**Kick-off: motorized linear stage**

Builders of inspection, measuring and laser machines buy their axes from us complete. They need a motorized linear stage, a single-axis table for heavy loads, to bolt in and connect. Plan for 150 a year.

**Work**
- Stroke 305 mm, lying flat, with 100 kg centred on the table.
- Speed 200 mm/s. Thrust 200 N while speeding the load up at 1 m/s², and 500 N at peak.
- Position feedback in steps of 1 µm or finer.
- With the power off, it holds against 500 N.
- It signals each end of the stroke. If motor power is lost at full speed and nothing brakes, the loaded carriage must still stop without metal striking metal.

**Room**
- Load face at most 55 mm above the mounting face.
- At most 200 mm wide and 820 mm long overall.
- At most 11 kg, so that one person can lift it in.

**Fits**
- Beds have M6 threads on a 150 x 350 mm rectangle, in a raised pad. The pad ends 90 mm beyond one short side of that rectangle. Past it, 15 mm is free below the pad's face.
- Fixtures use M6 on a 25 mm grid, 150 x 150 mm over the outer holes. Some customers bolt a second stage crosswise on the first, by a 150 x 150 mm pattern on the same centre as the bed's.
- The customer's cabinet holds a two-wire servo amplifier, 48 V and 5 A, with 24 V for auxiliaries and 5 V for feedback by RS-422. Its cables end in a 15-pin D-sub for power and signals, and a 12-pin M23 for feedback.

**Surroundings**
Dry rooms with light dust. Small screws get dropped on the stage. No coolant.

**Making**
We have a general precision shop with sheet metal, machining, grinding, welding and assembly. Outside firms cast, extrude, mould, heat-treat, plate and build electronics for us, and the trade's catalogues are open to us.

## Design

**What the brief comes down to**

The load weighs 981 N. Thrust acts at the table's face, above the screw, so it also tips the carriage. The low load face, the narrow body and the two-wire amplifier settle most of the layout.

**1. Screw and motor in one line**

A belt on a 20 mm pulley needs 500 N x 10 mm = 5 Nm, and so a reducer. A ball screw of 5 mm lead needs 500 x 0.005 / (2π x 0.9) = 0.44 Nm, plus about 0.06 Nm of drag. A 10 mm lead would need 0.94 Nm.

I choose a brushed 48 V servo motor: 0.5 Nm at 4.5 A, 3,000 rpm. 200 mm/s is 2,400 rpm.

- At 4.5 A, (0.5 - 0.06) x 2π x 0.9 / 0.005 = 498 N. At the amplifier's 5 A, torque rises to 0.56 Nm and thrust to about 560 N.
- Pushing 200 N while speeding up at 1 m/s² takes 0.43 Nm, rotor included.

A motor folded beside the body adds its 68 mm to 180 mm and breaks the 200 mm limit. In line, the stage is 737 mm long.

**2. The motor hangs below the mounting face**

The screw lies 22 mm above the mounting face and the motor's radius is 34 mm, so it hangs 12 mm below. Raising the axis to 34 mm would clear the bed, but the nut's flange would reach 47.5 mm, inside the table. The motor's flange starts 95 mm past the bed's bolt row, 5 mm beyond the pad.

The screw also lies 12 mm right of centre. That leaves a lane on the left for the limit switches, 4.5 mm clear of the nut bracket's ear. On the centre line the ear would strike them. The price is a yaw of 500 N x 12 mm = 6 Nm on the guides.

**3. Guides for a 50 mm height**

A usual size 15 profile guide is 24 mm high and would put the load face at 58 mm. Miniature size 15 guides are 16 mm high and give 50 mm. Two 478 mm rails lie 110 mm apart, with four long blocks on 82 mm centres.

The worst block carries 287 N of load (981 N, 7 mm off the blocks' middle) and 85 N from peak thrust (500 N x 28 mm / 82 mm / 2). Blocks of this size are rated in kilonewtons.

The right rail lies against a milled edge. The left has 1 mm of room and is set parallel to it.

**4. Spindle**

The ground screw is 12 mm with a root of about 10 mm. Over 470 mm, fixed at one end and supported at the other, it whirls at about 8,500 rpm.

- An angular contact pair, 8 x 22 x 7 mm, locates it in a dowelled block.
- A 626 bearing slides in the far end plate, so the screw can grow.
- A bellows coupling rated at 2 Nm takes 0.2 mm of offset to the motor.

The nut's bracket sits in a slot across the saddle and slides sideways to the screw's line before it is tightened.

**5. Carriage around a fixed cover**

Bellows would need room to fold up at each end. A fixed 1.5 mm sheet cover costs about 3 mm of length, for its end tabs and their screws. The table bridges it on two cheeks of the saddle, and the cover's folded lips run in grooves there. The cover has no key holes over the bed screws: at 6.5 mm they would let an M3 screw through, whose head is 5.5 mm.

- The table is 9 mm thick in the middle and spans 164 mm. With all 981 N on its centre line it sags about 0.12 mm, against 1 mm to the cover.
- The saddle is thinnest under the lip groove, at 2.6 mm. Half the load at 8 mm of lever over 155 mm of length gives 22 MPa.

**6. Stopping**

Load, carriage and rotor act as about 234 kg, so they hold ½ x 234 x 0.2² = 4.7 J. Inductive switches trip 1 mm past the stroke. 500 N then stops the carriage in 9.4 mm, and the buffers stand 10 mm further on. A controller that takes more than 3 ms to react will touch them. Two elastomer buffers at each end take 3 J each. When they are squeezed by 5 mm, the table is still 0.5 mm off the motor end plate.

To fit this in, the saddle's bridge is 155 mm long and lies 7 mm nearer to the motor than the table.

**7. Holding and feedback**

A spring-applied 24 V brake of 1.5 Nm sits on the motor's rear shaft: 2π x 1.5 / 0.005 = 1.9 kN at the screw. Behind it, a 5,000-line encoder gives 20,000 counts a turn, or 0.25 µm.

**8. Materials and processes at 150 a year**

- Body pieces: 6061, milled and anodised. The base weighs about 2.5 kg; in steel it would add some 4.7 kg and break the 11 kg limit. An extruded base would run to only 76 m a year and still need its seats milled.
- Base: roughed, stress-relieved and skimmed underneath, then its seats are finished while it is bolted down as in use.
- Brake housing: turned, then drilled. Encoder can and lid: milled.
- Cover, hatch lid and cable clips: laser-cut 5052 sheet. Flag and switch mounts: laser-cut steel, zinc plated.
- Bearing clamp and spacer: C45. The spacer is ground parallel, since it sits under the locknut.

**9. Wiring that stays still**

No cable moves with the carriage. A housing wraps the motor's left half and carries the D-sub. Inside, a junction board feeds motor, brake and switches, and a suppressor lets the brake close fast. A switch gives 24 V while the way is free, so a broken wire reads as a limit. The encoder has its own M23 socket.

**Bought parts**

Rails and blocks, ball screw and nut, bearings, coupling, motor, brake, encoder, switches, buffers, cover glides, connectors, glands, grommets and fasteners.

**Assembly**

1. Press the dowels into the base. Screw down the rails, sliding the blocks aside. Fit switches and clips.
2. Build the spindle with nut, bracket and bearing block. Lower it onto its dowels.
3. Fit the far end plate with its buffers.
4. Lower the saddle, press its shoulder against the right blocks and bolt it. Tighten the bracket with the carriage at the motor end.
5. Build the drive: flange, motor, brake, encoder, connector housing, motor end plate. Screw it on, and clamp the coupling through a hole in the flange's right side.
6. Plug in the leads through the hatch and close it.
7. Fit the table, slide the cover under it from the far end and screw its tabs on.

**Service**

Brushes lie under four outside caps, the plugs behind the hatch. The cover draws out at the far end, which needs about 530 mm of free length.

**Check against the brief**

| Target | Verdict |
|---|---|
| 150 a year | met with drill jigs and fixtures, no moulds or dies |
| 305 mm stroke | met; 327 mm between buffers |
| 100 kg centred | met: 372 N on the worst block, rated in kilonewtons, and 22 MPa in the saddle against some 240 MPa yield; flatness under load to be tested |
| 200 mm/s | met, 2,400 of 3,000 rpm |
| 200 N with 1 m/s² | met, 0.43 of 0.5 Nm |
| 500 N peak | met at 5 A, about 560 N; 498 N at 4.5 A; drag to be tested |
| Feedback 1 µm | met, 0.25 µm |
| Hold 500 N | met, 1.9 kN |
| End signals | met, switches trip 1 mm past each end |
| Stop without power | met, 4.7 of 6 J if both buffers share it evenly; to be proved by running into them at 200 mm/s with 100 kg |
| Load face 55 mm | met, 50 mm |
| 200 x 820 mm | met, 180 x 737 mm |
| 11 kg | met, about 9.6 kg |
| Bed and pad | met, 12 of 15 mm below |
| Fixture grid | met: all 49 places of the grid are threaded; screws may enter 8 mm. The six pin holes lie midway between threads, as on the grid they would take six places |
| Second stage crosswise | holes fit; its load can move 152.5 mm to one side, which isn't shown to be carried: block forces, saddle stress and tilt to be worked out before release, then tested |
| Supply and plugs | met in kind: 4.5 of 5 A at 48 V, 15-pin D-sub, 12-pin M23; pin layout and gender to be asked of the buyer |
| Dust, dropped screws | partly missed: the cover's top is closed, but a 4.6 mm gap stays open under its lips and lets in an M2.5 screw, whose head is 4.5 mm. A thin brush strip inside each lip, with bristles that the saddle bends aside, must close it before release; dust entry to be tested |

**Trade-offs and open points**

- The motor stands 6 mm above the table's face and the motor end plate 1.6 mm, so a load must not overhang that way. Whether buyers' loads do is still to be asked.
- The table closes to 5.5 mm on the motor end plate at the buffers. The machine must guard that gap; this stays open until buyers confirm it.
- The bed screws go in with the cover off and are retightened that way too.
- The cover is not made to be leant on.
- The encoder does not see the screw's growth, about 3.5 µm per kelvin over the stroke.

design.py (build123d, millimetres) builds the pieces and their assembly, and ends with product, the parts list, where each made piece names the folder of its shop programs. Its other words: bodies: what moves as one, the first standing still; joins: how the copies of a body hold; joints: a tree, each at 0 in the pose drawn; stops: copies that meet at the end of a range; couples: gears, screws, belts and cables; cables: drawn only; order: each copy with the way it comes from, and how far; show: about six seconds of the product at work; stands: false if it is held, hung or bolted down; mounted: what a wall, door or bench holds; in_place: wound, tied or threaded where it sits; carries: the load of its use; yearly: how many are made in a year; spec: the ratings, loads, sizes and flows of such a product; drives: what moves each axis; tools: tool points with their payload; unit: two parts of one bought reducer or screw. Part 1 of 2:

FILE: design.py
"""LS-180 linear stage: 305 mm stroke, 12 x 5 ball screw, DC servo motor with brake and encoder."""
from math import atan2, ceil, cos, degrees, radians, sin, tan

from build123d import *


# ISO metric screws: pitch, clearance hole, counterbore; head diameter, head height and key
PITCH = {2.5: 0.45, 3: 0.5, 4: 0.7, 5: 0.8, 6: 1, 12: 1.5}
CLEARANCE = {2.5: 2.9, 3: 3.4, 4: 4.5, 5: 5.5, 6: 6.6}
COUNTERBORE = {2.5: 5, 3: 6, 4: 8, 5: 10, 6: 11}
CAP_HEAD = {2.5: (4.5, 2.5, 2), 3: (5.5, 3, 2.5), 4: (7, 4, 3), 5: (8.5, 5, 4)}
BUTTON_HEAD = {2.5: (4.7, 1.3, 1.5), 3: (5.7, 1.65, 2), 4: (7.6, 2.2, 2.5)}
RUN_OUT = 2.5  # pitches drilled past a blind thread
LEAD_IN = 0.5
INSIDE_R = 5.5  # inside corners of milled outlines
PILOT_PLAY = 0.04
DOWEL_PRESS, DOWEL_SLIP, REAM_STOCK, REAM_RUN_OUT = 0.02, 0.02, 0.2, 0.8

# Stage; heights count from the mounting face, which lies BED above the motor flange's lower edge
BED = 12
WIDTH, HEIGHT, STROKE = 180, 50, 305
SWITCH_OVERRUN, STOPPING_WAY = 1, 10  # from the stroke's end to the limit switch, and from there to the buffers
BUFFER_D, BUFFER_L, BUFFER_GIVE, BUFFER_STUD = 12, 11, 5, 7
REACH = STROKE / 2 + SWITCH_OVERRUN + STOPPING_WAY
AXIS_X, AXIS_H = 12, 22
SIDES = (-1, 1)

# Guides, miniature size 15
RAIL_X, RAIL_SEAT, RAIL_W, RAIL_H, RAIL_L, RAIL_PITCH, RAIL_SINK = 55, 11, 15, 10, 478, 40, 4.5
RAIL_HOLES = [RAIL_PITCH * (i - 5.5) for i in range(12)]
RAIL_SCREWS = [(s * RAIL_X, y) for s in SIDES for y in RAIL_HOLES]
BLOCK_Y, BLOCK_W, BLOCK_L, BLOCK_H, BLOCK_GAP, BLOCK_GRID = 41, 32, 58.8, 16, 4, 25
BLOCKS = [(s * RAIL_X, t * BLOCK_Y) for s in SIDES for t in SIDES]
BLOCK_HOLES = [(s * BLOCK_GRID / 2, t * BLOCK_GRID / 2) for s in SIDES for t in SIDES]
BLOCK_SCREWS = [(x + u, y + v) for x, y in BLOCKS for u, v in BLOCK_HOLES]

# Base
BASE_L, BASE_H, SHOULDER, FOOT_CHAMFER = 504, 27, 9, 3
WALL_X, TROUGH_X, END_WALL, END_WALL_H, POCKET_R = 72, 45, 10, 22, 6.5
PAD_H, FLOOR_H, FLOOR_Y, EDGE_H = 8, 5, (-196, 240), 1.5  # bearing pad, floor and the rail's reference edge
RAIL_ROOM, EDGE_RUN_OUT = 1, (22, 16)  # beside the left rail, which is set parallel to the right, and for the rails' corners
GROOVE_X, GROOVE_Y, GROOVE_W, GROOVE_DEPTH = -39, (-170, 155), 4, 2.6  # for the far switch's lead
MOUNT_X, MOUNT_Y = 75, (-170, 180)
STACK_Y = (-70, 80)  # 150 mm square for stacking on a second stage
MOUNT_SEAT = 6  # the guide blocks pass over an ISO 4762 M6 head on its lock washer
MOUNT_HOLES = [(s * MOUNT_X, y) for s in SIDES for y in sorted(MOUNT_Y + STACK_Y)]
SIDE_CUT_DEPTH, SIDE_CUT_L, SIDE_CUT_OFFSET = 7, 62, 11  # a cut-out in the side wall at each mounting hole
END_M4, END_M3 = [(s * 58, 16.5) for s in SIDES], [(s * 75, 24) for s in SIDES]
END_DOWELS = [(s * 73, 5) for s in SIDES]
DOWEL_SLOT, DOWEL_SLOT_DEPTH = (5, 4 + DOWEL_SLIP), 6  # takes up the error in the dowels' spacing
END_TAP, END_DOWEL_DEPTH, END_GRIP = 7.5, 7, 6

# Cover; it draws out at the far end, under the table
COVER_W, COVER_T, COVER_RIDGE, COVER_SLOPE, COVER_LIP, COVER_Y = 162, 1.5, 40, 1.2, 6.7, (-251.5, 261)
TONGUE_X, TONGUE_W, TONGUE_L, TONGUE_SLOT, TONGUE_DEPTH, TONGUE_LEAD_IN = 52, 20, 5.5, (22.4, 2), 5.5, 1.2
TAB_X, TAB_W, TAB_H, TAB_HOLES, TAB_DROP = 49, 28, 14, (41, 57), 8.5
TAB_RELIEF = 2  # the threads begin this deep, so that the tabs' screws have length to stretch and stay tight

# Carriage
TABLE_L, TABLE_SEAT, TABLE_RIDGE, TABLE_CHAMFER, GRID = 180, 39.3, 41, 1, 25
TABLE_TAP, TABLE_PIN_DEPTH = 8, 6  # a load's screws and pins end above the cover
TABLE_M6 = [(i * GRID, j * GRID) for i in range(-3, 4) for j in range(-3, 4)]
TABLE_PINS = {6: [(-2.5 * GRID, 0), (0, 2.5 * GRID), (2.5 * GRID, 0), (0, -2.5 * GRID)], 4: [(s * 1.5 * GRID, 0) for s in SIDES]}  # midway between threads
CHEEK_X, CHEEK_MID = 82, 86
CHEEK_TAP, CHEEK_DOWEL_DEPTH = 9, 6
TABLE_SCREWS = [(s * CHEEK_MID, j * GRID) for s in SIDES for j in (-3, -1, 1, 3)]
TABLE_DOWELS = [(s * CHEEK_MID, t * 65) for s in SIDES for t in SIDES]
LOCATING_DOWELS, SHEAR_DOWELS = TABLE_DOWELS[::3], TABLE_DOWELS[1:3]  # one diagonal sets the table; the other bears only if it slips in a crash
TABLE_SLOT, TABLE_SLOT_DEPTH = (4, 3 + DOWEL_SLIP), 7  # from below, along that diagonal: takes up the error in the dowels' spacing
SHEAR_PLAY = 0.2
M4_SINK, M3_SINK = 4.5, 4
SADDLE_H = RAIL_SEAT + BLOCK_H
SKIRT_DROP, SKIRT_LAND, SKIRT_CHAMFER = 6.5, 1, 0.7
SADDLE_T, NECK_X, NECK_RISE, LIP_GROOVE_X, LIP_GROOVE_FLOOR = 8.5, 71, 1, 78, 3.6  # from the saddle's underside

# The saddle's bridge, between its cheeks; places on it count from its middle
# It lies MID_STROKE nearer to the motor than the table, which overruns the far end plate and stops short of the motor's.
TABLE_CLEAR = 0.5
MID_STROKE = REACH + BUFFER_GIVE + TABLE_CLEAR - (BASE_L - TABLE_L) / 2
BRIDGE_L = BASE_L - 2 * (BUFFER_L + REACH)
KEEL_DEPTH, KEEL_RELIEF = 4, 0.5  # the keel's right flank is the blocks' reference shoulder, and its ends meet the buffers
KEEL_X = (BLOCK_W / 2 - RAIL_X + KEEL_RELIEF, RAIL_X - BLOCK_W / 2)
CHANNEL_W, CHANNEL_DEPTH, NOTCH_W, NOTCH_Y, WINDOW_Y, WINDOW_R = 16, 2.5, 34, -40, (-15, 26), 4.5
GLIDE_D, GLIDE_H, GLIDE_STUD, GLIDES = 8, 1, 6, [(s * 66, t * 71) for s in SIDES for t in SIDES]  # catch the cover before its lips rub

# End plates
MOTOR_PLATE_T, FAR_PLATE_T = 13, 11
PLATE_RELIEF = 0.5  # both stay clear of the bed
SPARE_M4 = [(s * 73, 31.5) for s in SIDES]  # for the user's cable bracket
GABLE_X, GABLE_H, GABLE_SLOPE, GABLE_TOP_X, GABLE_STEP, GABLE_STEP_W = 79, 37.8, 15, 32, 1.2, 5
RECESS_H, RECESS_SPREAD, RECESS_TOP, RECESS_RISE, RECESS_R = 17, 8, 3.5, 7, 6
FAR_PLATE_W, FAR_CORNER, FAR_CORNER_H, FAR_EDGE = 159, 3, 28, 1  # its corners clear the cover's lips
FAR_BEARING, FAR_BEARING_Y, FAR_SEAT_DEPTH, FAR_PRESS = (6, 19, 6), 252.5, 9.5, 0.006  # 626 on a k5 journal
BUFFERS = [(s * 34, SADDLE_H + (SADDLE_T - KEEL_DEPTH) / 2) for s in SIDES]  # on the plates' inner faces

# Spindle; places count across from the screw's axis, and along it from its shoulder toward the motor
SCREW_D, LEAD, SHOULDER_Y, JOURNAL_L, THREAD_END, STUB_D, STUB_END = 12, 5, -217, 19.5, 27.5, 6, 37
BALL_D, TRACK_R, TRACK_START = 2.4, 6.2, 10
THRUST_BEARING = (8, 22, 7)
SUPPORT_W, SUPPORT_TOP, SUPPORT_FOOT_W, SUPPORT_FOOT_H, SUPPORT_Z, SUPPORT_THROAT = 30, 15, 47, 9, (-6, 16), 18
SUPPORT_SCREWS = [(s * 19.5, z) for s in SIDES for z in (-2, 12)]
SUPPORT_DOWELS, SUPPORT_DOWEL_DEPTH = [(s * 19.5, 5) for s in SIDES], 5
CLAMP_W, CLAMP_T, CLAMP_SPIGOT, CLAMP_TAP = 27, 4, 2.4, 7  # the plate stands 0.4 off the block, so its screws squeeze the outer rings
CLAMP_SCREWS = [(s * 10, t * 10) for s in SIDES for t in SIDES]
SPACER_D, SPACER_BORE, SPACER_L, LOCKNUT_L = 11.5, 8.05, 6.5, 6.5
NUT_D, NUT_L, NUT_FLANGE_D, NUT_FLANGE_H, NUT_FLANGE_T, NUT_TAP = 24, 19, 44, 27, 11, 9
WINDOW_W = NUT_FLANGE_D + 1  # the saddle's window leaves the nut's flange free to follow the screw's line
NUT_SCREWS = [(17 * cos(radians(a)), 17 * sin(radians(a))) for a in (30, 150, 210, 330)]
BRACKET_W, BRACKET_H, BRACKET_L, EAR_W, EAR_T = 39, 29, 20, 63, 12
BRACKET_SLOT = BRACKET_L + 0.1  # across the keel: it squares the bracket, which slides in it to the screw's line
EAR_TOP = SADDLE_H - AXIS_H
BRACKET_SCREWS = [(s * 27.5, t * 5.5) for s in SIDES for t in SIDES]
COUPLING_Z, COUPLING_D, COUPLING_L, COUPLING_HUB, PINCH_X, PINCH_Z, PINCH_SEAT = 28, 20, 30, 9, 7, 4, 3

# Motor flange and connector housing; places count from the motor's axis
FLANGE_T, FLANGE_HALF, FLANGE_LEFT, FLANGE_CORNER = 15, 34, -53, 6
FLANGE_SPIGOT_D, SPIGOT_L, FLANGE_BORE, PILOT_D, PILOT_DEPTH = 28, 2, 23, 36, 3
FLANGE_SCREWS = [(23, 23.5), (-23, 23.5), (-27, -5), (27, -5)]  # their heads lie open above the base's pad
EARTH, EARTH_TAP = (-46.5, 27.5), 9.5
LEAD_HOLE, LEAD_HOLE_D = (-40, -9), 10  # passes a switch's plug
PINCH_HOLE_D = 6  # from the flange's right side to the coupling's screw
HOUSING_L, FACET_TOP_X, FACET_SIDE_Y = 63, -36, 13
HOUSING_WALL, HOUSING_END, HOUSING_R, ROOM_HALF, ROOM_R = 7, 4, 31.5, 26, 8.5
HATCH_Y, HATCH_L, HATCH_FLOOR, HATCH_R = (-25, 11), 42, -32.5, 4.5  # opens the housing's left side over the sockets
HATCH_LID_T, HATCH_LID_GAP, HATCH_SCREWS = 1.5, 0.3, [(s * 26, -6) for s in SIDES]
HOUSING_SCREW, HOUSING_TAP, PLATE_NOTCH_D = (-30, 30), 6.5, 8  # from behind the flange, through a notch in the end plate
HOUSING_BOLT, HOUSING_GRIP = (-30, -30), 24  # from the closed end, under the motor
DSUB_Z, FACET_CUT = 39, 11
DSUB_POSTS, DSUB_REAR, DSUB_CUTOUT = 33.3, (27.5, 10.7, 2.5), (28.8, 11.4, 2.5)  # D-sub shell size A, IEC 60807-3
GROMMET_Z, GROMMET_RISE, GROMMET_HOLE, GROMMET_THROAT, GROMMET_FLANGE = (33, 45), 3.5, 7, 4.5, 1.5  # in keyholes of the lid
LEAD_D, CABLE_D, CORE_D = 2.3, 4, 1.5
TIE_W, TIE_BITE = 2.5, 0.2  # a cable tie is drawn tight into the sheath, and bears on its grommet
LABEL, LABEL_AT = (13, 37, 0.1), (-25.7, 33.5)
BOARD, BOARD_Z, BOARD_HOLES, BOARD_SPACER = (55, 24, 1.6), 30.5, [(s * 24, 0) for s in SIDES], 10
SOCKETS = {"J1": (7, 7.5), "J2": (-13, 7.5), "J3": (-1.5, -7.5), "J4": (16, -7.5), "J5": (6.8, -7.5), "J6": (-13, -7.5)}
HEADERS = {"Signal": (13.9, 4.5, 6), "Motor": (12.4, 5.8, 7), "Brake": (5.9, 4.5, 6), "Limit": (7.9, 4.5, 6)}  # JST PH and XH
WIRED = {"Signal": ["J1"], "Motor": ["J2", "J6"], "Brake": ["J3"], "Limit": ["J4", "J5"]}
HEADER_WALL, HEADER_FLOOR, PLUG_PROUD, PLUG_KEY, PLUG_GRIP = 0.5, 1.5, 2, 1.5, 0.04

# Motor, brake and encoder; lengths count back from the motor's face
FRONT_D, FRONT_L, FRAME_D, FRAME_L, REAR_D, REAR_L = 62, 21, 61, 45, 68, 36
MOTOR_L = FRONT_L + FRAME_L + REAR_L
BOLT_R = 25
MOTOR_BOLT_R = 24
SHAFT_D, SHAFT_L, MOTOR_SINK, MOTOR_BEARING, MOTOR_BEARING_Z = 9, 20, 5.5, (10, 26, 8), (4, 93)
STACK_Z, STACK_L, STACK_R, MAGNET_R, COMMUTATOR_R, BRUSH_L, SPRING_L = 24, 39, 20, (20.5, 23.5), 11, 12, 5
BRUSH_Z, BRUSH_ANGLES, CAP_D, CAP_SEAT, CAP_H = 83, (45, 135, 225, 315), 20, 31, 6
GLAND_Z, GLAND_SEAT, BRAKE_GLAND_Z, BRAKE_GLAND_SEAT, GLAND_FACE_D, GLAND_L = 80, 32, 11, 30.5, 18, 14.5
BRAKE_HOUSING_D, BRAKE_HOUSING_L = 64, 40
BRAKE_ROOM_D, BRAKE_ROOM_L, SHAFT_HOLE_D, TIE_SINK = 42, 34.5, 12, 3.5
BRAKE_D, BRAKE_L, BRAKE_HUB_L, BRAKE_SHAFT_D, BRAKE_FLAT, BRAKE_SET_Z = 41, 25, 31.5, 8, 3.5, 29
ENCODER_D, ENCODER_L, ENCODER_HUB_L, ENCODER_SHAFT_D, ENCODER_FLAT, ENCODER_SET_Z = 28, 20, 28, 6, 2.5, 3.5
TETHER_T, TETHER_W, TETHER_H, TETHER_R, TETHER_FOOT, TETHER_PAD, TETHER_RING = 0.2, 6, 7, 15, 5.3, 4, (16, 26)
CAN_D, CAN_L, BOSS_X, BOSS_H, BOSS_L, LID_T, LID_SINK = 58, 46, -30, 27, 27, 3, 1.7
CAN_BORE, CAN_GRIP, CAN_TAP, LID_SPIGOT, LID_TAP = 42, 24, 7, 1.5, 8
SOCKET_Z, SOCKET_FLANGE, SOCKET_FLANGE_T, SOCKET_HOLE, SOCKET_TAP = 32.5, 25, 2.5, 18, 6.5  # M23 flange socket
SOCKET_SCREWS = [(s * 9.9, t * 9.9) for s in SIDES for t in SIDES]
DUST_CAP_D, DUST_CAP_L, DUST_CAP_Z = 26, 21, 5

# Limit switches
SWITCH_X, SWITCH_W, SWITCH_L, SWITCH_HOLES, SWITCH_SINK = -28, 8, 40, [(0, -10), (0, -30)], 2.5
MOUNT, MOUNT_CENTRE, MOUNT_SLOTS, SLOT_L = (22, 44, 3), (5, -15), [(10, -5), (10, -25)], 9.4  # set by 3 each way
WASHER = (3.2, 9, 0.8)
FLAG_Y, FLAG_L, FLAG_T, FLAG_DROP, FLAG_BEND, FLAG_X = 42, 24, 1, 6, 45, (-34, -18, -7)
FLAG_SCREWS = [(-12, s * 6) for s in SIDES]
SWITCH_Y = [FLAG_Y + s * (FLAG_L / 2 + STROKE / 2 + SWITCH_OVERRUN) for s in SIDES]
CLIP, CLIP_OFFSET, CLIPS = (16, 9, COVER_T), -3.5, [(-32, y) for y in (-100, 0, 100)]  # rigid straps over the groove
P_CLIP, P_CLIP_EYE, P_CLIP_BORE, P_CLIP_FOOT = [(-20, -232)], (-8, 3.3), 4.6, 2


def polar(radius, angles):
    return [(radius * cos(radians(a)), radius * sin(radians(a))) for a in angles]


MOTOR_SCREWS = polar(MOTOR_BOLT_R, (45, 135, 225, 315))
TIE_SCREWS = LID_SCREWS = polar(BOLT_R, (0, 120, 240))
CAN_SCREWS = polar(BOLT_R, (90, 270))
BRAKE_SCREWS = polar(16.5, (0, 120, 240))
ENCODER_SCREWS = polar(17.5, (0, 180))
FLOOR_SCREWS = [(SWITCH_X + u, y + v) for y in SWITCH_Y for u, v in MOUNT_SLOTS]
PAD_SCREWS = [(AXIS_X + x, SHOULDER_Y - z) for x, z in SUPPORT_SCREWS]
PAD_DOWELS = [(AXIS_X + x, SHOULDER_Y - z) for x, z in SUPPORT_DOWELS]
SADDLE_BLOCK_SCREWS = [(x, y - MID_STROKE) for x, y in BLOCK_SCREWS]
SADDLE_BRACKET_SCREWS = [(AXIS_X + x, y - MID_STROKE) for x, y in BRACKET_SCREWS]
SADDLE_FLAG_SCREWS = [(x, FLAG_Y + y - MID_STROKE) for x, y in FLAG_SCREWS]
SADDLE_GLIDES = [(x, y - MID_STROKE) for x, y in GLIDES]
PLATE_NOTCH = (AXIS_X + HOUSING_SCREW[0], AXIS_H + HOUSING_SCREW[1])
PLATE_FLANGE_SCREWS = [(AXIS_X + x, AXIS_H + y) for x, y in FLANGE_SCREWS]
PLATE_LEAD_HOLE = (AXIS_X + LEAD_HOLE[0], AXIS_H + LEAD_HOLE[1])
PINCH_HOLE_Z = COUPLING_Z + COUPLING_L - PINCH_Z - SHOULDER_Y - BASE_L / 2 - MOTOR_PLATE_T
HATCH_X = FLANGE_LEFT + HATCH_LID_T
FACET_ANGLE = degrees(atan2(FLANGE_HALF - FACET_SIDE_Y, FACET_TOP_X - FLANGE_LEFT))
CENTRE = [(0, 0)]
STANDING = (Align.CENTER, Align.CENTER, Align.MIN)
HANGING = (Align.CENTER, Align.CENTER, Align.MAX)


# Faces: each gives the places of holes, with z pointing out of the metal

def on(plane, points):
    return [plane.location * Pos(u, v) for u, v in points]


def top(z, points):
    return [Location((x, y, z)) for x, y in points]


def under(z, points):
    return [Location((x, y, z), (180, 0, 0)) for x, y in points]


def side(way, y, points):
    return [Location((x, y, z), (-90 * way, 0, 0)) for x, z in points]


def left(x, z):
    """A face that looks toward -x; its own x runs along the motor."""
    return Plane((x, 0, z), x_dir=(0, 0, 1), z_dir=(-1, 0, 0))


def facet(way, z):
    """The connector housing's upper (1) or lower (-1) facet."""
    middle = ((FLANGE_LEFT + FACET_TOP_X) / 2, way * (FLANGE_HALF + FACET_SIDE_Y) / 2, z)
    return Plane(middle, x_dir=(0, 0, 1), z_dir=(-sin(radians(FACET_ANGLE)), way * cos(radians(FACET_ANGLE)), 0))


def radial(angle, radius, z):
    return Rot(0, 0, angle) * Location((radius, 0, z), (0, 90, 0))


def roof(way, along, below):
    """x and height of a place that lies along one slope of the cover, below its outer face."""
    a = radians(COVER_SLOPE)
    return way * (along * cos(a) - below * sin(a)), COVER_RIDGE - along * sin(a) - below * cos(a)


TAB_SCREWS = [roof(s, u, TAB_DROP) for s in SIDES for u in TAB_HOLES]


# Features

def drilled(places, d, depth):
    with Locations(*places):
        Cylinder(d / 2, depth, align=HANGING, mode=Mode.SUBTRACT)


def tapped(places, d, depth, blind=True):
    drilled(places, d, depth)
    if blind:
        drilled(places, d - PITCH[d], depth + RUN_OUT * PITCH[d])


def dowelled(places, d, depth):
    drilled(places, d - DOWEL_PRESS, depth)
    drilled(places, d - REAM_STOCK, depth + REAM_RUN_OUT)


def counterbored(places, d, sink, depth):
    drilled(places, CLEARANCE[d], depth)
    drilled(places, COUNTERBORE[d], sink)


def seat(places, d, depth):
    """A bore with its lead-in."""
    drilled(places, d, depth)
    with Locations(*places):
        Cone(d / 2, d / 2 + LEAD_IN, LEAD_IN, align=HANGING, mode=Mode.SUBTRACT)


def spigot(places, bore, length):
    """A pilot for that bore, with its lead-in."""
    r = (bore - PILOT_PLAY) / 2
    with Locations(*places):
        Cylinder(r, length - LEAD_IN, align=STANDING)
        with Locations((0, 0, length)):
            Cone(r, r - LEAD_IN, LEAD_IN, align=HANGING)


def rod(d, z0, z1, mode=Mode.ADD):
    with Locations((0, 0, z0)):
        Cylinder(d / 2, z1 - z0, align=STANDING, mode=mode)


def symmetric(half):
    """The corners of an outline, from those of its right half."""
    return half + [(-x, y) for x, y in reversed(half) if x]


def patch(x0, x1, y0, y1, radius=0):
    with BuildSketch() as sketch:
        with Locations(((x0 + x1) / 2, (y0 + y1) / 2)):
            Rectangle(x1 - x0, y1 - y0)
        if radius:
            fillet(sketch.vertices(), radius)
    return sketch.sketch


# Outlines

BASE_SIDE = [(WIDTH / 2 - FOOT_CHAMFER, 0), (WIDTH / 2, FOOT_CHAMFER), (WIDTH / 2, BASE_H - SHOULDER), (WIDTH / 2 - SHOULDER, BASE_H)]


def base_pockets():
    """Name, outline and floor height of each level inside the base, from the top down."""
    inside, past, edge, (wide, long) = BASE_L / 2 - END_WALL, BASE_L / 2 + END_WALL, RAIL_X + RAIL_W / 2, EDGE_RUN_OUT
    return [("Room between the walls", patch(-WALL_X, WALL_X, -past, past, POCKET_R), END_WALL_H),
            ("Room for the blocks", patch(-WALL_X, WALL_X, -inside, inside, POCKET_R), RAIL_SEAT + EDGE_H),
            ("Rail seats and reference edge", patch(-edge - RAIL_ROOM, edge, -inside, inside, POCKET_R), RAIL_SEAT),
            *[("Run-out of the seat", patch(x, x + wide, y, y + long, POCKET_R), RAIL_SEAT)
              for x in (-WALL_X, WALL_X - wide) for y in (-inside, inside - long)],
            ("Trough and bearing pad", patch(-TROUGH_X, TROUGH_X, -past, past, POCKET_R), PAD_H),
            ("Floor", patch(-TROUGH_X, TROUGH_X, *FLOOR_Y, POCKET_R), FLOOR_H)]


def side_cuts():
    x0, x1 = WIDTH / 2 - SIDE_CUT_DEPTH, WIDTH / 2 + 2 * POCKET_R
    rows = [y + way * SIDE_CUT_OFFSET for pair in (MOUNT_Y, STACK_Y) for way, y in zip(SIDES, pair)]
    return [patch(*sorted((s * x0, s * x1)), y - SIDE_CUT_L / 2, y + SIDE_CUT_L / 2, POCKET_R) for s in SIDES for y in rows]


def saddle_openings():
    """Name and outline of each opening through the saddle."""
    past, end = TABLE_L / 2 + MID_STROKE + 3 * WINDOW_R, BRIDGE_L / 2
    openings = {"Motor's end of the bridge": (-CHEEK_X, CHEEK_X, -past, -end), "Far end of the bridge": (-CHEEK_X, CHEEK_X, end, past),
                "Notch for the bearing block": (AXIS_X - NOTCH_W / 2, AXIS_X + NOTCH_W / 2, -TABLE_L / 2, NOTCH_Y),
                "Window for the nut": (AXIS_X - WINDOW_W / 2, AXIS_X + WINDOW_W / 2, *WINDOW_Y)}
    return [(name, Pos(0, -MID_STROKE) * patch(*sides, WINDOW_R)) for name, sides in openings.items()]


def gable_outline(rise):
    eaves, wall = GABLE_H + rise, WIDTH / 2 - SHOULDER
    ridge = eaves + (GABLE_X - GABLE_TOP_X) * tan(radians(GABLE_SLOPE))
    with BuildSketch() as sketch:
        Polygon(*symmetric([(WIDTH / 2 - FOOT_CHAMFER + PLATE_RELIEF, PLATE_RELIEF), *BASE_SIDE[1:],
                            (wall, eaves - (wall - GABLE_X)), (GABLE_X, eaves), (GABLE_TOP_X, ridge)]), align=None)
        fillet(sketch.vertices().filter_by_position(Axis.Y, BASE_H - 1, BASE_H + 1), INSIDE_R)
    return sketch.sketch


def recess_outline(x):
    with BuildSketch() as sketch:
        with Locations((x, RECESS_H)):
            Polygon(*symmetric([(RECESS_SPREAD, 0), (RECESS_TOP, RECESS_RISE)]), align=None)
        offset(amount=RECESS_R)
    return sketch.sketch


def dowel_slot():
    with BuildSketch() as sketch:
        with Locations(END_DOWELS[0]):
            SlotOverall(*DOWEL_SLOT)
    return sketch.sketch


def table_slot():
    x, y = LOCATING_DOWELS[1]
    with BuildSketch() as sketch:
        with Locations((x, y)):
            SlotOverall(*TABLE_SLOT, rotation=degrees(atan2(y, x)))
    return sketch.sketch


def tongue_slot(way, wider=0):
    with BuildSketch() as sketch:
        with Locations(roof(way, TONGUE_X, COVER_T - TONGUE_SLOT[1] / 2)):
            SlotOverall(*(size + 2 * wider for size in TONGUE_SLOT), rotation=-way * COVER_SLOPE)
    return sketch.sketch


def far_plate_outline():
    x, eaves = roof(1, FAR_PLATE_W / 2 - FAR_CORNER, COVER_T)
    with BuildSketch() as sketch:
        Polygon(*symmetric([(FAR_PLATE_W / 2, PLATE_RELIEF), (FAR_PLATE_W / 2, FAR_CORNER_H), (x, eaves), (0, COVER_RIDGE - COVER_T)]), align=None)
    return sketch.sketch


def flange_outline():
    with BuildSketch() as sketch:
        add(patch(FLANGE_LEFT, FLANGE_HALF, -FLANGE_HALF, FLANGE_HALF))
        chamfer(sketch.vertices(), FLANGE_CORNER)
    return sketch.sketch


HATCH_BEND = 90 - FACET_ANGLE
HATCH_KNEE = (HATCH_X, HATCH_LID_T * tan(radians(HATCH_BEND / 2)) - FACET_SIDE_Y)


def housing_outline():
    """The left side and the lower facet are set back for the lid."""
    t, a = HATCH_LID_T, radians(FACET_ANGLE)
    with BuildSketch() as sketch:
        Polygon((0, FLANGE_HALF), (FACET_TOP_X, FLANGE_HALF), (HATCH_X, FACET_SIDE_Y + t * tan(a)), HATCH_KNEE,
                (FACET_TOP_X + t / sin(a), -FLANGE_HALF), (0, -FLANGE_HALF), align=None)
        fillet(sketch.vertices().sort_by_distance(HATCH_KNEE)[0], 2 * t)
    return sketch.sketch


def hatch_outline():
    """Seen from the left: along the motor from the board's middle, and up."""
    return patch(-HATCH_L / 2, HATCH_L / 2, *HATCH_Y, HATCH_R)


def housing_room():
    """The wiring room, open toward the motor that the housing wraps."""
    x0 = FLANGE_LEFT + HOUSING_WALL
    y0 = FACET_SIDE_Y - HOUSING_WALL * tan(radians(HATCH_BEND / 2))
    x1 = x0 + (ROOM_HALF - y0) / tan(radians(FACET_ANGLE))
    with BuildSketch() as sketch:
        Polygon((0, ROOM_HALF), (x1, ROOM_HALF), (x0, y0), (x0, -y0), (x1, -ROOM_HALF), (0, -ROOM_HALF), align=None)
        fillet(sketch.vertices(), ROOM_R)
    return sketch.sketch


def can_outline():
    """The can's circle, drawn out to the flat for the socket."""
    corner = Vector(BOSS_X, BOSS_H / 2)
    lean = degrees(atan2((corner.length ** 2 - CAN_D ** 2 / 4) ** 0.5, CAN_D / 2))
    touch = degrees(atan2(corner.Y, corner.X)) - lean
    upper, lower = polar(CAN_D / 2, (touch, -touch))
    with BuildSketch() as sketch:
        with BuildLine():
            Polyline(upper, (BOSS_X, BOSS_H / 2), (BOSS_X, -BOSS_H / 2), lower)
            ThreePointArc(lower, (CAN_D / 2, 0), upper)
        make_face()
    return sketch.sketch


# Made pieces

def make_base():
    with BuildPart() as base:
        with BuildSketch(Plane.XZ):
            Polygon(*symmetric(BASE_SIDE), align=None)
        extrude(amount=BASE_L / 2, both=True)
        for _, outline, floor in base_pockets():
            extrude(Pos(0, 0, floor) * outline, BASE_H, mode=Mode.SUBTRACT)
        for outline in side_cuts():
            extrude(outline, BASE_H, mode=Mode.SUBTRACT)
        with BuildSketch(Plane.XY.offset(FLOOR_H)):
            with Locations((GROOVE_X, sum(GROOVE_Y) / 2)):
                SlotCenterToCenter(GROOVE_Y[1] - GROOVE_Y[0], GROOVE_W, rotation=90)
        extrude(amount=-GROOVE_DEPTH, mode=Mode.SUBTRACT)
        counterbored(top(BASE_H, MOUNT_HOLES), 6, BASE_H - MOUNT_SEAT, BASE_H)
        tapped(top(RAIL_SEAT, RAIL_SCREWS), 3, RAIL_SEAT, blind=False)
        tapped(top(FLOOR_H, FLOOR_SCREWS + CLIPS), 3, FLOOR_H, blind=False)
        tapped(top(PAD_H, P_CLIP), 3, PAD_H, blind=False)
        tapped(top(PAD_H, PAD_SCREWS), 4, PAD_H, blind=False)
        dowelled(top(PAD_H, PAD_DOWELS), 3, SUPPORT_DOWEL_DEPTH)
        for way in SIDES:
            tapped(side(way, way * BASE_L / 2, END_M4), 4, END_WALL, blind=False)
            tapped(side(way, way * BASE_L / 2, END_M3), 3, END_TAP)
            dowelled(side(way, way * BASE_L / 2, END_DOWELS), 4, END_DOWEL_DEPTH)
    return base.part


def make_saddle():
    cheek, skirt, c = TABLE_SEAT - SADDLE_H, WIDTH / 2 - SKIRT_LAND, SKIRT_CHAMFER
    (x0, x1), keel, slot = KEEL_X, -KEEL_DEPTH, BRACKET_SLOT / 2
    with BuildPart() as saddle:
        with BuildSketch(Plane.XZ):
            Polygon(*symmetric([(NECK_X, 0), (NECK_X, NECK_RISE), (skirt - SKIRT_DROP - NECK_RISE, NECK_RISE), (skirt, -SKIRT_DROP),
                                (WIDTH / 2 - c, -SKIRT_DROP), (WIDTH / 2, c - SKIRT_DROP), (WIDTH / 2, cheek), (CHEEK_X, cheek),
                                (CHEEK_X, LIP_GROOVE_FLOOR), (LIP_GROOVE_X, LIP_GROOVE_FLOOR), (LIP_GROOVE_X, SADDLE_T)]), align=None)
            Polygon((x0, 0), (x0, keel), (x1 - LEAD_IN, keel), (x1, keel + LEAD_IN), (x1, 0), align=None)
            add(patch(AXIS_X - CHANNEL_W / 2, AXIS_X + CHANNEL_W / 2, keel, CHANNEL_DEPTH), mode=Mode.SUBTRACT)
        extrude(amount=TABLE_L / 2, both=True)
        with BuildSketch(Plane.YZ):  # slot for the nut bracket
            with Locations((-MID_STROKE, 0)):
                Polygon(*symmetric([(slot + LEAD_IN, keel), (slot, keel + LEAD_IN), (slot, 0)]), align=None)
        extrude(amount=RAIL_X, both=True, mode=Mode.SUBTRACT)
        for _, opening in saddle_openings():
            extrude(opening, SADDLE_T, both=True, mode=Mode.SUBTRACT)
        counterbored(top(SADDLE_T, SADDLE_BLOCK_SCREWS), 3, M3_SINK, SADDLE_T)
        counterbored(top(SADDLE_T, SADDLE_BRACKET_SCREWS), 4, M4_SINK, SADDLE_T)
        tapped(top(SADDLE_T, SADDLE_FLAG_SCREWS), 3, SADDLE_T + KEEL_DEPTH, blind=False)
        tapped(top(SADDLE_T, SADDLE_GLIDES), 4, SADDLE_T, blind=False)
        tapped(top(cheek, TABLE_SCREWS), 4, CHEEK_TAP)
        dowelled(top(cheek, TABLE_DOWELS), 3, CHEEK_DOWEL_DEPTH)
    return saddle.part


def make_table():
    thick = HEIGHT - TABLE_SEAT
    with BuildPart() as table:
        with BuildSketch(Plane.XZ):
            Polygon(*symmetric([(0, TABLE_RIDGE - HEIGHT), (CHEEK_X, -thick), (WIDTH / 2, -thick), (WIDTH / 2, 0)]), align=None)
        extrude(amount=TABLE_L / 2, both=True)
        chamfer(table.edges().filter_by(Axis.Y).group_by(Axis.Z)[-1], TABLE_CHAMFER)
        with BuildSketch():  # the screws' counterbores open to the sides
            with Locations(*[(x / CHEEK_MID * WIDTH / 2, y) for x, y in TABLE_SCREWS]):
                SlotCenterToCenter(WIDTH - 2 * CHEEK_MID, COUNTERBORE[4])
        extrude(amount=-M4_SINK, mode=Mode.SUBTRACT)
        drilled(top(0, TABLE_SCREWS), CLEARANCE[4], thick)
        drilled(top(0, LOCATING_DOWELS), 3 + DOWEL_SLIP, thick)
        extrude(Pos(0, 0, -thick) * table_slot(), TABLE_SLOT_DEPTH, mode=Mode.SUBTRACT)
        drilled(top(0, SHEAR_DOWELS), 3 + SHEAR_PLAY, thick)
        tapped(top(0, TABLE_M6), 6, TABLE_TAP, blind=False)
        drilled(top(0, TABLE_M6), 6 - PITCH[6], thick)
        for d, points in TABLE_PINS.items():
            drilled(top(0, points), d, TABLE_PIN_DEPTH)
            drilled(top(0, points), d - REAM_STOCK, TABLE_PIN_DEPTH + REAM_RUN_OUT)
    return table.part


def make_motor_end_plate():
    t, sink = MOTOR_PLATE_T, MOTOR_PLATE_T - END_GRIP
    with BuildPart() as plate:
        extrude(gable_outline(GABLE_STEP), t - GABLE_STEP_W)
        extrude(gable_outline(0), t)
        for x, _ in END_M4:
            extrude(Pos(0, 0, END_GRIP) * recess_outline(x), sink, mode=Mode.SUBTRACT)
        for way in SIDES:  # slots for the cover's tongues
            extrude(tongue_slot(way), TONGUE_DEPTH, mode=Mode.SUBTRACT)
            extrude(tongue_slot(way, TONGUE_LEAD_IN), TONGUE_LEAD_IN, taper=45, mode=Mode.SUBTRACT)
        seat(top(t, [(AXIS_X, AXIS_H)]), FLANGE_SPIGOT_D, t)
        drilled(top(t, END_M4), CLEARANCE[4], t)
        counterbored(top(t, END_M3), 3, sink, t)
        drilled(top(t, END_DOWELS), 4 + DOWEL_SLIP, t)
        extrude(dowel_slot(), DOWEL_SLOT_DEPTH, mode=Mode.SUBTRACT)
        drilled(top(t, [PLATE_NOTCH]), PLATE_NOTCH_D, t)
        tapped(top(t, SPARE_M4), 4, t, blind=False)
        tapped(top(t, BUFFERS), 3, t, blind=False)
        counterbored(under(0, PLATE_FLANGE_SCREWS), 4, sink, t)
        drilled(top(t, [PLATE_LEAD_HOLE]), LEAD_HOLE_D, t)
    return plate.part


def make_far_end_plate():
    t, sink = FAR_PLATE_T, FAR_PLATE_T - END_GRIP
    with BuildPart() as plate:
        extrude(far_plate_outline(), t)
        chamfer(plate.faces().sort_by(Axis.Z)[0].edges(), FAR_EDGE)
        seat(top(t, [(AXIS_X, AXIS_H)]), FAR_BEARING[1], FAR_SEAT_DEPTH)
        drilled(top(t, END_DOWELS), 4 + DOWEL_SLIP, t)
        extrude(Pos(0, 0, t) * dowel_slot(), -DOWEL_SLOT_DEPTH, mode=Mode.SUBTRACT)
        counterbored(under(0, END_M4), 4, sink, t)
        counterbored(under(0, END_M3), 3, sink, t)
        tapped(top(t, BUFFERS), 3, t, blind=False)
        tapped(under(0, TAB_SCREWS), 3, END_TAP)
        drilled(under(0, TAB_SCREWS), CLEARANCE[3], TAB_RELIEF)
    return plate.part


PINCH_HOLE = [Location((FLANGE_HALF, PINCH_X, PINCH_HOLE_Z), (0, 90, 0))]


def make_motor_flange():
    with BuildPart() as flange:
        extrude(flange_outline(), FLANGE_T)
        spigot(under(0, CENTRE), FLANGE_SPIGOT_D, SPIGOT_L)
        drilled(top(FLANGE_T, CENTRE), FLANGE_BORE, FLANGE_T + SPIGOT_L)
        seat(top(FLANGE_T, CENTRE), PILOT_D, PILOT_DEPTH)
        counterbored(under(0, MOTOR_SCREWS), 5, MOTOR_SINK, FLANGE_T)
        counterbored(under(0, [HOUSING_SCREW]), 3, M3_SINK, FLANGE_T)
        tapped(top(FLANGE_T, [HOUSING_BOLT]), 3, END_TAP)
        tapped(top(FLANGE_T, FLANGE_SCREWS), 4, FLANGE_T, blind=False)
        tapped(top(FLANGE_T, [EARTH]), 4, EARTH_TAP)
        drilled(top(FLANGE_T, [LEAD_HOLE]), LEAD_HOLE_D, FLANGE_T)
        drilled(PINCH_HOLE, PINCH_HOLE_D, FLANGE_HALF)
    return flange.part


DSUB_POST_HOLES = on(facet(1, DSUB_Z), [(s * DSUB_POSTS / 2, 0) for s in SIDES])
GROMMET_PLACES = [facet(-1, z).location * Pos(0, GROMMET_RISE) for z in GROMMET_Z]
HATCH_SEAT = left(HATCH_X, BOARD_Z)


def make_connector_housing():
    with BuildPart() as housing:
        with BuildSketch():
            add(housing_outline())
            Circle(HOUSING_R, mode=Mode.SUBTRACT)
        extrude(amount=HOUSING_L)
        extrude(housing_room(), HOUSING_L - HOUSING_END, mode=Mode.SUBTRACT)
        extrude(HATCH_SEAT * hatch_outline(), HATCH_X - HATCH_FLOOR, mode=Mode.SUBTRACT)
        with BuildSketch(facet(1, DSUB_Z)):
            RectangleRounded(*DSUB_CUTOUT)
        extrude(amount=-FACET_CUT, mode=Mode.SUBTRACT)
        tapped(under(0, [HOUSING_SCREW]), 3, HOUSING_TAP)
        counterbored(top(HOUSING_L, [HOUSING_BOLT]), 3, HOUSING_L - HOUSING_GRIP, HOUSING_L)
        tapped(DSUB_POST_HOLES, 3, FACET_CUT, blind=False)
        tapped(on(HATCH_SEAT, BOARD_HOLES + HATCH_SCREWS), 2.5, HOUSING_WALL, blind=False)
    return housing.part


def make_hatch_lid():
    t, a = HATCH_LID_T, radians(FACET_ANGLE)
    knee = (FLANGE_LEFT, -FACET_SIDE_Y)
    with BuildPart() as lid:
        with BuildSketch(Plane.XY.offset(HATCH_LID_GAP)) as section:
            Polygon((FLANGE_LEFT, FACET_SIDE_Y), knee, (FACET_TOP_X, -FLANGE_HALF), (FACET_TOP_X + t * sin(a), t * cos(a) - FLANGE_HALF),
                    HATCH_KNEE, (HATCH_X, FACET_SIDE_Y), align=None)
            fillet(section.vertices().sort_by_distance(HATCH_KNEE)[0], t)
            fillet(section.vertices().sort_by_distance(knee)[0], 2 * t)
        extrude(amount=HOUSING_L - HATCH_LID_GAP)
        with BuildSketch(*GROMMET_PLACES):  # keyholes, so that the cables keep their plugs
            Circle(GROMMET_HOLE / 2)
            Rectangle(GROMMET_THROAT, FLANGE_HALF, align=(Align.CENTER, Align.MAX))
        extrude(amount=-t, mode=Mode.SUBTRACT)
        drilled(on(HATCH_SEAT.offset(t), HATCH_SCREWS), CLEARANCE[2.5], t)
    return lid.part


def make_bearing_block():
    (z0, z1), foot = SUPPORT_Z, PAD_H - AXIS_H
    with BuildPart() as block:
        with BuildSketch(Plane.XY.offset(z0)):
            Polygon(*symmetric([(SUPPORT_FOOT_W / 2, foot), (SUPPORT_FOOT_W / 2, foot + SUPPORT_FOOT_H),
                                (SUPPORT_W / 2, foot + SUPPORT_FOOT_H), (SUPPORT_W / 2, SUPPORT_TOP)]), align=None)
        extrude(amount=z1 - z0)
        seat(top(z1, CENTRE), THRUST_BEARING[1], z1)
        drilled(top(z1, CENTRE), SUPPORT_THROAT, z1 - z0)
        tapped(top(z1, CLAMP_SCREWS), 3, CLAMP_TAP)
        drilled(side(-1, foot, SUPPORT_SCREWS), CLEARANCE[4], SUPPORT_FOOT_H)
        drilled(side(-1, foot, SUPPORT_DOWELS), 3 + DOWEL_SLIP, SUPPORT_FOOT_H)
    return block.part


def clamp_outline():
    return patch(-CLAMP_W / 2, CLAMP_W / 2, -CLAMP_W / 2, CLAMP_W / 2, 3)


def make_bearing_clamp():
    with BuildPart() as clamp:
        extrude(clamp_outline(), CLAMP_T)
        spigot(under(0, CENTRE), THRUST_BEARING[1], CLAMP_SPIGOT)
        drilled(top(CLAMP_T, CENTRE), SUPPORT_THROAT, CLAMP_T + CLAMP_SPIGOT)
        drilled(top(CLAMP_T, CLAMP_SCREWS), CLEARANCE[3], CLAMP_T)
    return clamp.part


def make_spacer():
    with BuildPart() as spacer:
        rod(SPACER_D, 0, SPACER_L)
        Hole(SPACER_BORE / 2)
    return spacer.part


def bracket_outline():
    body, ear, half, step = BRACKET_W / 2, EAR_W / 2, BRACKET_H / 2, EAR_TOP - EAR_T
    with BuildSketch() as sketch:
        Polygon(*symmetric([(body, -half), (body, step), (ear, step), (ear, half)]), align=None)
        fillet([sketch.vertices().sort_by_distance((s * body, step))[0] for s in SIDES], INSIDE_R)
    return sketch.sketch


def make_nut_bracket():
    with BuildPart() as bracket:
        with BuildSketch():
            add(bracket_outline())
            with Locations(*[(s * EAR_W / 2, EAR_TOP) for s in SIDES]):
                Rectangle(EAR_W - BRACKET_W, BRACKET_H, align=(Align.CENTER, Align.MIN), mode=Mode.SUBTRACT)
        extrude(amount=BRACKET_L / 2, both=True)
        seat(under(-BRACKET_L / 2, CENTRE), NUT_D, BRACKET_L)
        tapped(under(-BRACKET_L / 2, NUT_SCREWS), 4, NUT_TAP)
        tapped(side(1, EAR_TOP, BRACKET_SCREWS), 4, EAR_T, blind=False)
    return bracket.part


def make_brake_housing():
    end, gland = BRAKE_HOUSING_L, left(-BRAKE_GLAND_SEAT, BRAKE_GLAND_Z)
    with BuildPart() as housing:
        rod(BRAKE_HOUSING_D, 0, end)
        chamfer(housing.edges().filter_by(GeomType.CIRCLE), LEAD_IN)
        spigot(top(end, CENTRE), CAN_BORE, SPIGOT_L)
        seat(under(0, CENTRE), BRAKE_ROOM_D, BRAKE_ROOM_L)
        Hole(SHAFT_HOLE_D / 2)
        counterbored(top(end, TIE_SCREWS), 3, TIE_SINK, end)
        tapped(top(end, CAN_SCREWS), 3, CAN_TAP)
        tapped(top(end + SPIGOT_L, ENCODER_SCREWS), 2.5, end + SPIGOT_L - BRAKE_ROOM_L, blind=False)
        drilled([gland.offset(2).location], GLAND_FACE_D, 2)
        tapped([gland.location], 12, BRAKE_GLAND_SEAT / 2, blind=False)  # M12 x 1.5 gland thread, EN 60423
    return housing.part


def make_encoder_can():
    face = left(BOSS_X, SOCKET_Z)
    with BuildPart() as can:
        rod(CAN_D, 0, CAN_L - BOSS_L)
        extrude(Pos(0, 0, CAN_L - BOSS_L) * can_outline(), BOSS_L, dir=(0, 0, 1))
        seat(top(CAN_L, CENTRE), CAN_BORE, CAN_L)
        seat(under(0, CENTRE), CAN_BORE, CAN_L)
        counterbored(top(CAN_L, CAN_SCREWS), 3, CAN_L - CAN_GRIP, CAN_L)
        tapped(top(CAN_L, LID_SCREWS), 3, LID_TAP)
        drilled([face.location], SOCKET_HOLE, -BOSS_X)
        tapped(on(face, SOCKET_SCREWS), 2.5, SOCKET_TAP)
    return can.part


def make_encoder_lid():
    with BuildPart() as lid:
        extrude(can_outline(), LID_T, dir=(0, 0, 1))
        chamfer(lid.faces().sort_by(Axis.Z)[-1].edges(), LEAD_IN)
        spigot(under(0, CENTRE), CAN_BORE, LID_SPIGOT)
        counterbored(top(LID_T, LID_SCREWS), 3, LID_SINK, LID_T)
    return lid.part


def angle_section(x0, x1, drop, t):
    """Sheet that runs from x0 to x1 and is folded down there, with an inner radius of t."""
    with BuildSketch() as sketch:
        Polygon((x0, 0), (x0, -t), (x1 - t, -t), (x1 - t, -drop), (x1, -drop), (x1, 0), align=None)
        fillet(sketch.vertices().sort_by_distance((x1, 0))[0], 2 * t)
        fillet(sketch.vertices().sort_by_distance((x1 - t, -t))[0], t)
    return sketch.sketch


def make_cover():
    (y0, y1), t = COVER_Y, COVER_T
    tab_y = BASE_L / 2 + FAR_PLATE_T + t
    with BuildPart() as half:
        extrude(Plane.XZ.offset(-y0) * angle_section(-1, COVER_W / 2, COVER_LIP, t), y1 - y0, dir=(0, 1, 0))
        extrude(Plane.YZ.offset(TAB_X) * angle_section(y1, tab_y, TAB_H, t), TAB_W / 2, both=True)
        with Locations((TONGUE_X, y0 - TONGUE_L / 2)):
            Box(TONGUE_W, TONGUE_L, t, align=HANGING)
        drilled(side(1, tab_y, [(u, -TAB_DROP) for u in TAB_HOLES]), CLEARANCE[3], t)
    with BuildPart() as cover:
        add(half.part, rotation=(0, COVER_SLOPE, 0))
        split(bisect_by=Plane.YZ)
        mirror(about=Plane.YZ)
    return cover.part


def make_flag():
    (tip, web, heel), t, drop = FLAG_X, FLAG_T, FLAG_DROP
    foot, mitre = web - (drop - t) / tan(radians(FLAG_BEND)), t * tan(radians(FLAG_BEND / 2))
    with BuildPart() as flag:
        with BuildSketch(Plane.XZ) as section:
            Polygon((tip, -drop), (foot + mitre, -drop), (web + mitre, -t), (heel, -t), (heel, 0), (web, 0), (foot, t - drop), (tip, t - drop), align=None)
            for corner, radius in (((foot + mitre, -drop), 2 * t), ((web, 0), 2 * t), ((web + mitre, -t), t), ((foot, t - drop), t)):
                fillet(section.vertices().sort_by_distance(corner)[0], radius)
        extrude(amount=FLAG_L / 2, both=True)
        drilled(top(0, FLAG_SCREWS), CLEARANCE[3], t)
    return flag.part


def make_switch_mount():
    with BuildPart() as mount:
        with BuildSketch():
            with Locations(MOUNT_CENTRE):
                RectangleRounded(*MOUNT[:2], 2)
            with Locations(*MOUNT_SLOTS):
                SlotOverall(SLOT_L, CLEARANCE[3], rotation=90, mode=Mode.SUBTRACT)
        extrude(amount=MOUNT[2])
        tapped(top(MOUNT[2], SWITCH_HOLES), 2.5, MOUNT[2], blind=False)
    return mount.part


def make_cable_clip():
    with BuildPart() as clip:
        with BuildSketch():
            with Locations((CLIP_OFFSET, 0)):
                RectangleRounded(*CLIP[:2], 2)
        extrude(amount=CLIP[2])
        Hole(CLEARANCE[3] / 2)
    return clip.part


def make_junction_board():
    with BuildPart() as board:
        Box(*BOARD, align=STANDING)
        drilled(top(BOARD[2], BOARD_HOLES), 2.7, BOARD[2])
    return board.part


# Bought: guides and spindle

def rail_section(play):
    with BuildSketch() as sketch:
        Rectangle(RAIL_W + 2 * play, RAIL_H + play, align=(Align.CENTER, Align.MIN))
        with Locations(*[(s * (RAIL_W / 2 + 0.4), RAIL_H - 3) for s in SIDES]):
            Circle(1.6 - play, mode=Mode.SUBTRACT)
    return Plane.XZ * sketch.sketch


def make_rail():
    with BuildPart() as rail:
        extrude(rail_section(0), RAIL_L / 2, both=True)
        holes = top(RAIL_H, [(0, y) for y in RAIL_HOLES])
        counterbored(holes, 3, RAIL_SINK, RAIL_H)
    return rail.part


def make_guide_block():
    with BuildPart() as block:
        with Locations((0, 0, BLOCK_GAP)):
            Box(BLOCK_W, 43.4, BLOCK_H - BLOCK_GAP, align=STANDING)
            Box(BLOCK_W - 1, BLOCK_L, BLOCK_H - BLOCK_GAP - 0.5, align=STANDING)  # ball returns and wipers
        extrude(rail_section(0.03), BLOCK_L, both=True, mode=Mode.SUBTRACT)
        drilled(top(BLOCK_H, BLOCK_HOLES), 3, 4.5)
    return block.part


def ball_track():
    """One turn of the right-handed track."""
    with BuildPart() as track:
        with BuildLine():
            Helix(LEAD, LEAD, TRACK_R)
        with BuildSketch(Plane.XZ):
            with Locations((TRACK_R, 0)):
                Circle(BALL_D / 2)
        sweep(is_frenet=True)
    return track.part

def make_ball_screw():
    far = SHOULDER_Y - FAR_BEARING_Y
    clip = far - FAR_BEARING[2]
    with BuildPart() as screw:
        rod(SCREW_D, far, 0)
        rod(THRUST_BEARING[0], 0, THREAD_END)
        rod(STUB_D, THREAD_END, STUB_END)
        rod(FAR_BEARING[0] + FAR_PRESS, clip - 2.2, far)
        ends = screw.edges().filter_by(GeomType.CIRCLE).sort_by(Axis.Z)
        chamfer([ends[0], ends[-1]], LEAD_IN)
        rod(SCREW_D, clip - 0.75, clip, Mode.SUBTRACT)
        rod(4, clip - 0.75, clip)  # groove to DIN 6799
        with Locations(*[(0, 0, -z) for z in range(TRACK_START + LEAD, ceil(BALL_D - far) + LEAD, LEAD)]):  # runs out at the far shoulder
            add(ball_track(), mode=Mode.SUBTRACT)
    return screw.part


def make_ball_nut():
    with BuildPart() as nut:
        with BuildSketch():
            Circle(NUT_FLANGE_D / 2)
            Rectangle(NUT_FLANGE_D, NUT_FLANGE_H, mode=Mode.INTERSECT)
        extrude(amount=-NUT_FLANGE_T)
        spigot(top(0, CENTRE), NUT_D, NUT_L)
        Hole(SCREW_D / 2 + 0.1)
        counterbored(under(-NUT_FLANGE_T, NUT_SCREWS), 4, M4_SINK, NUT_FLANGE_T)
    return nut.part


def make_ring(bore, d, length):
    with BuildPart() as ring:
        rod(d, 0, length)
        Hole(bore / 2)
    return ring.part


def make_inner_ring(bore, d, width):
    return make_ring(bore, bore + 0.32 * (d - bore), width)


def make_outer_ring(bore, d, width):
    with BuildPart() as ring:
        rod(d, 0, width)
        chamfer(ring.edges().filter_by(GeomType.CIRCLE), 0.3)
        Hole((bore + 0.32 * (d - bore)) / 2 + 0.05)
        drilled(top(width, CENTRE) + under(0, CENTRE), d - 0.28 * (d - bore), 0.3)  # shields
    return ring.part


def make_locknut():
    with BuildPart() as nut:
        with BuildSketch():
            Circle(7.5)
            Rectangle(14, 14, mode=Mode.INTERSECT)
        extrude(amount=LOCKNUT_L)
        Hole(THRUST_BEARING[0] / 2)
    return nut.part


def make_circlip():
    with BuildPart() as clip:
        with BuildSketch():
            Circle(4.5)
            Circle(2, mode=Mode.SUBTRACT)
            Rectangle(9, 3.3, align=(Align.MIN, Align.CENTER), mode=Mode.SUBTRACT)
        extrude(amount=0.7)
    return clip.part


PINCH_SCREWS = side(1, PINCH_SEAT, [(PINCH_X, PINCH_Z)]) + side(-1, -PINCH_SEAT, [(PINCH_X, COUPLING_L - PINCH_Z)])


def make_coupling():
    with BuildPart() as coupling:
        rod(COUPLING_D, 0, COUPLING_HUB)
        rod(14, COUPLING_HUB, COUPLING_L - COUPLING_HUB)
        rod(COUPLING_D, COUPLING_L - COUPLING_HUB, COUPLING_L)
        with Locations(*[(0, 0, COUPLING_L / 2 + 2 * i) for i in range(-2, 3)]):
            Cylinder(COUPLING_D / 2 - 0.5, 1)  # bellows
        rod(13, COUPLING_HUB, COUPLING_L - COUPLING_HUB, Mode.SUBTRACT)
        seat(under(0, CENTRE), STUB_D, COUPLING_HUB)
        seat(top(COUPLING_L, CENTRE), SHAFT_D, COUPLING_HUB)
        with Locations((COUPLING_D / 4, 0, PINCH_Z), (COUPLING_D / 4, 0, COUPLING_L - PINCH_Z)):
            Box(COUPLING_D / 2 + 1, 0.8, 2 * PINCH_Z, mode=Mode.SUBTRACT)  # slits
        drilled(PINCH_SCREWS, 2.5, COUPLING_D)
        counterbored([place * Pos(0, 0, 8) for place in PINCH_SCREWS], 2.5, 8, 8 + PINCH_SEAT)
    return coupling.part


def make_buffer():
    with BuildPart() as buffer:
        rod(BUFFER_D, 0, BUFFER_L)
        fillet(buffer.edges().sort_by(Axis.Z)[-1], 1)
        rod(3, -BUFFER_STUD, 0)
        key_socket(BUFFER_L, CAP_HEAD[3][2], BUFFER_L - CAP_HEAD[3][1])
    return buffer.part


def make_glide():
    with BuildPart() as glide:
        rod(GLIDE_D, 0, GLIDE_H)
        chamfer(glide.edges().sort_by(Axis.Z)[-1], LEAD_IN)
        rod(4, -GLIDE_STUD, 0)
        key_socket(GLIDE_H, 2, 2)
    return glide.part


# Bought: motor, brake and encoder

def make_motor_front_shield():
    with BuildPart() as shield:
        rod(FRONT_D, 0, FRONT_L)
        spigot(under(0, CENTRE), PILOT_D, PILOT_DEPTH - 0.5)
        rod(2 * STACK_R, MOTOR_BEARING_Z[0] + MOTOR_BEARING[2], FRONT_L, Mode.SUBTRACT)
        rod(MOTOR_BEARING[1], MOTOR_BEARING_Z[0], FRONT_L, Mode.SUBTRACT)
        Hole(9)
        drilled(under(0, MOTOR_SCREWS), 5, 10)
    return shield.part


def make_motor_frame():
    return make_ring(2 * MAGNET_R[1], FRAME_D, FRAME_L)


def make_motor_magnet():
    with BuildPart() as magnet:
        with BuildSketch(Plane.XZ):
            add(patch(*MAGNET_R, 0, STACK_L))
        revolve(axis=Axis.Z, revolution_arc=70)
    return magnet.part


def make_motor_rear_shield():
    start = FRONT_L + FRAME_L
    bearing, gland = MOTOR_BEARING_Z[1] - start, left(-GLAND_SEAT, GLAND_Z - start)
    brushes = [radial(a, CAP_SEAT, BRUSH_Z - start) for a in BRUSH_ANGLES]
    with BuildPart() as shield:
        rod(REAR_D, 0, REAR_L)
        chamfer(shield.edges().filter_by(GeomType.CIRCLE), LEAD_IN)
        spigot(top(REAR_L, CENTRE), BRAKE_ROOM_D, SPIGOT_L)
        rod(2 * STACK_R, 0, bearing, Mode.SUBTRACT)
        rod(MOTOR_BEARING[1], bearing, bearing + MOTOR_BEARING[2], Mode.SUBTRACT)
        Hole(9)
        drilled([place * Pos(0, 0, CAP_H) for place in brushes], CAP_D, CAP_H)
        drilled(brushes, 12, CAP_SEAT - COMMUTATOR_R - BRUSH_L - SPRING_L)
        with Locations(*brushes):
            Box(8, 6, 15, align=HANGING, mode=Mode.SUBTRACT)
        drilled([gland.offset(3).location], GLAND_FACE_D, 3)
        drilled([gland.location], 12, 15)
        drilled(top(REAR_L, TIE_SCREWS), 3, 10)
        drilled(top(REAR_L + SPIGOT_L, BRAKE_SCREWS), 3, 9)
    return shield.part


def make_armature():
    brake, encoder = MOTOR_L + SPIGOT_L, MOTOR_L + BRAKE_HOUSING_L + SPIGOT_L
    with BuildPart() as armature:
        with BuildSketch(Plane.XY.offset(STACK_Z)):
            Circle(STACK_R)
            with PolarLocations(STACK_R, 15):
                Rectangle(4, 2, mode=Mode.SUBTRACT)
        extrude(amount=STACK_L)
        with BuildSketch(Plane.XZ):  # end windings
            add(patch(1, STACK_R - 3, STACK_Z - 9, STACK_Z + STACK_L + 9, 3))
        revolve(axis=Axis.Z)
        rod(2 * COMMUTATOR_R - 0.1, BRUSH_Z - 7, BRUSH_Z + 7)
        rod(MOTOR_BEARING[0], 0, brake)
        rod(SHAFT_D, -SHAFT_L, 0)
        rod(BRAKE_SHAFT_D, brake, brake + BRAKE_HUB_L)
        rod(ENCODER_SHAFT_D, brake + BRAKE_HUB_L, encoder + ENCODER_HUB_L - 1)
        ends = armature.edges().filter_by(GeomType.CIRCLE).sort_by(Axis.Z)
        chamfer([ends[0], ends[-1]], LEAD_IN)
        with Locations((0, BRAKE_FLAT, brake), (0, ENCODER_FLAT, encoder)):
            Box(8, 2, BRAKE_HUB_L, align=(Align.CENTER, Align.MIN, Align.MIN), mode=Mode.SUBTRACT)
    return armature.part


def make_brush():
    with BuildPart() as brush:
        Box(8, 6, BRUSH_L, align=STANDING)
    return brush.part


def make_brush_cap():
    with BuildPart() as cap:
        rod(CAP_D, 0, CAP_H)
        fillet(cap.edges().sort_by(Axis.Z)[-1], 1.5)
        rod(12, COMMUTATOR_R + BRUSH_L + SPRING_L - CAP_SEAT, 0)
    return cap.part


def make_brake():
    with BuildPart() as brake:
        rod(BRAKE_D, 0, BRAKE_L)
        rod(BRAKE_D, 18, 21, Mode.SUBTRACT)  # gap for the disc, between armature plate and end plate
        with Locations(*top(18, BRAKE_SCREWS)):
            Cylinder(2.75, 3, align=STANDING)
        Hole(7.5)
        with Locations((-BRAKE_D / 2, 0, 0)):
            Box(10, 8, BRAKE_L, align=STANDING, mode=Mode.SUBTRACT)  # channel for the lead
        drilled(top(BRAKE_L, BRAKE_SCREWS), CLEARANCE[3], BRAKE_L)
    return brake.part
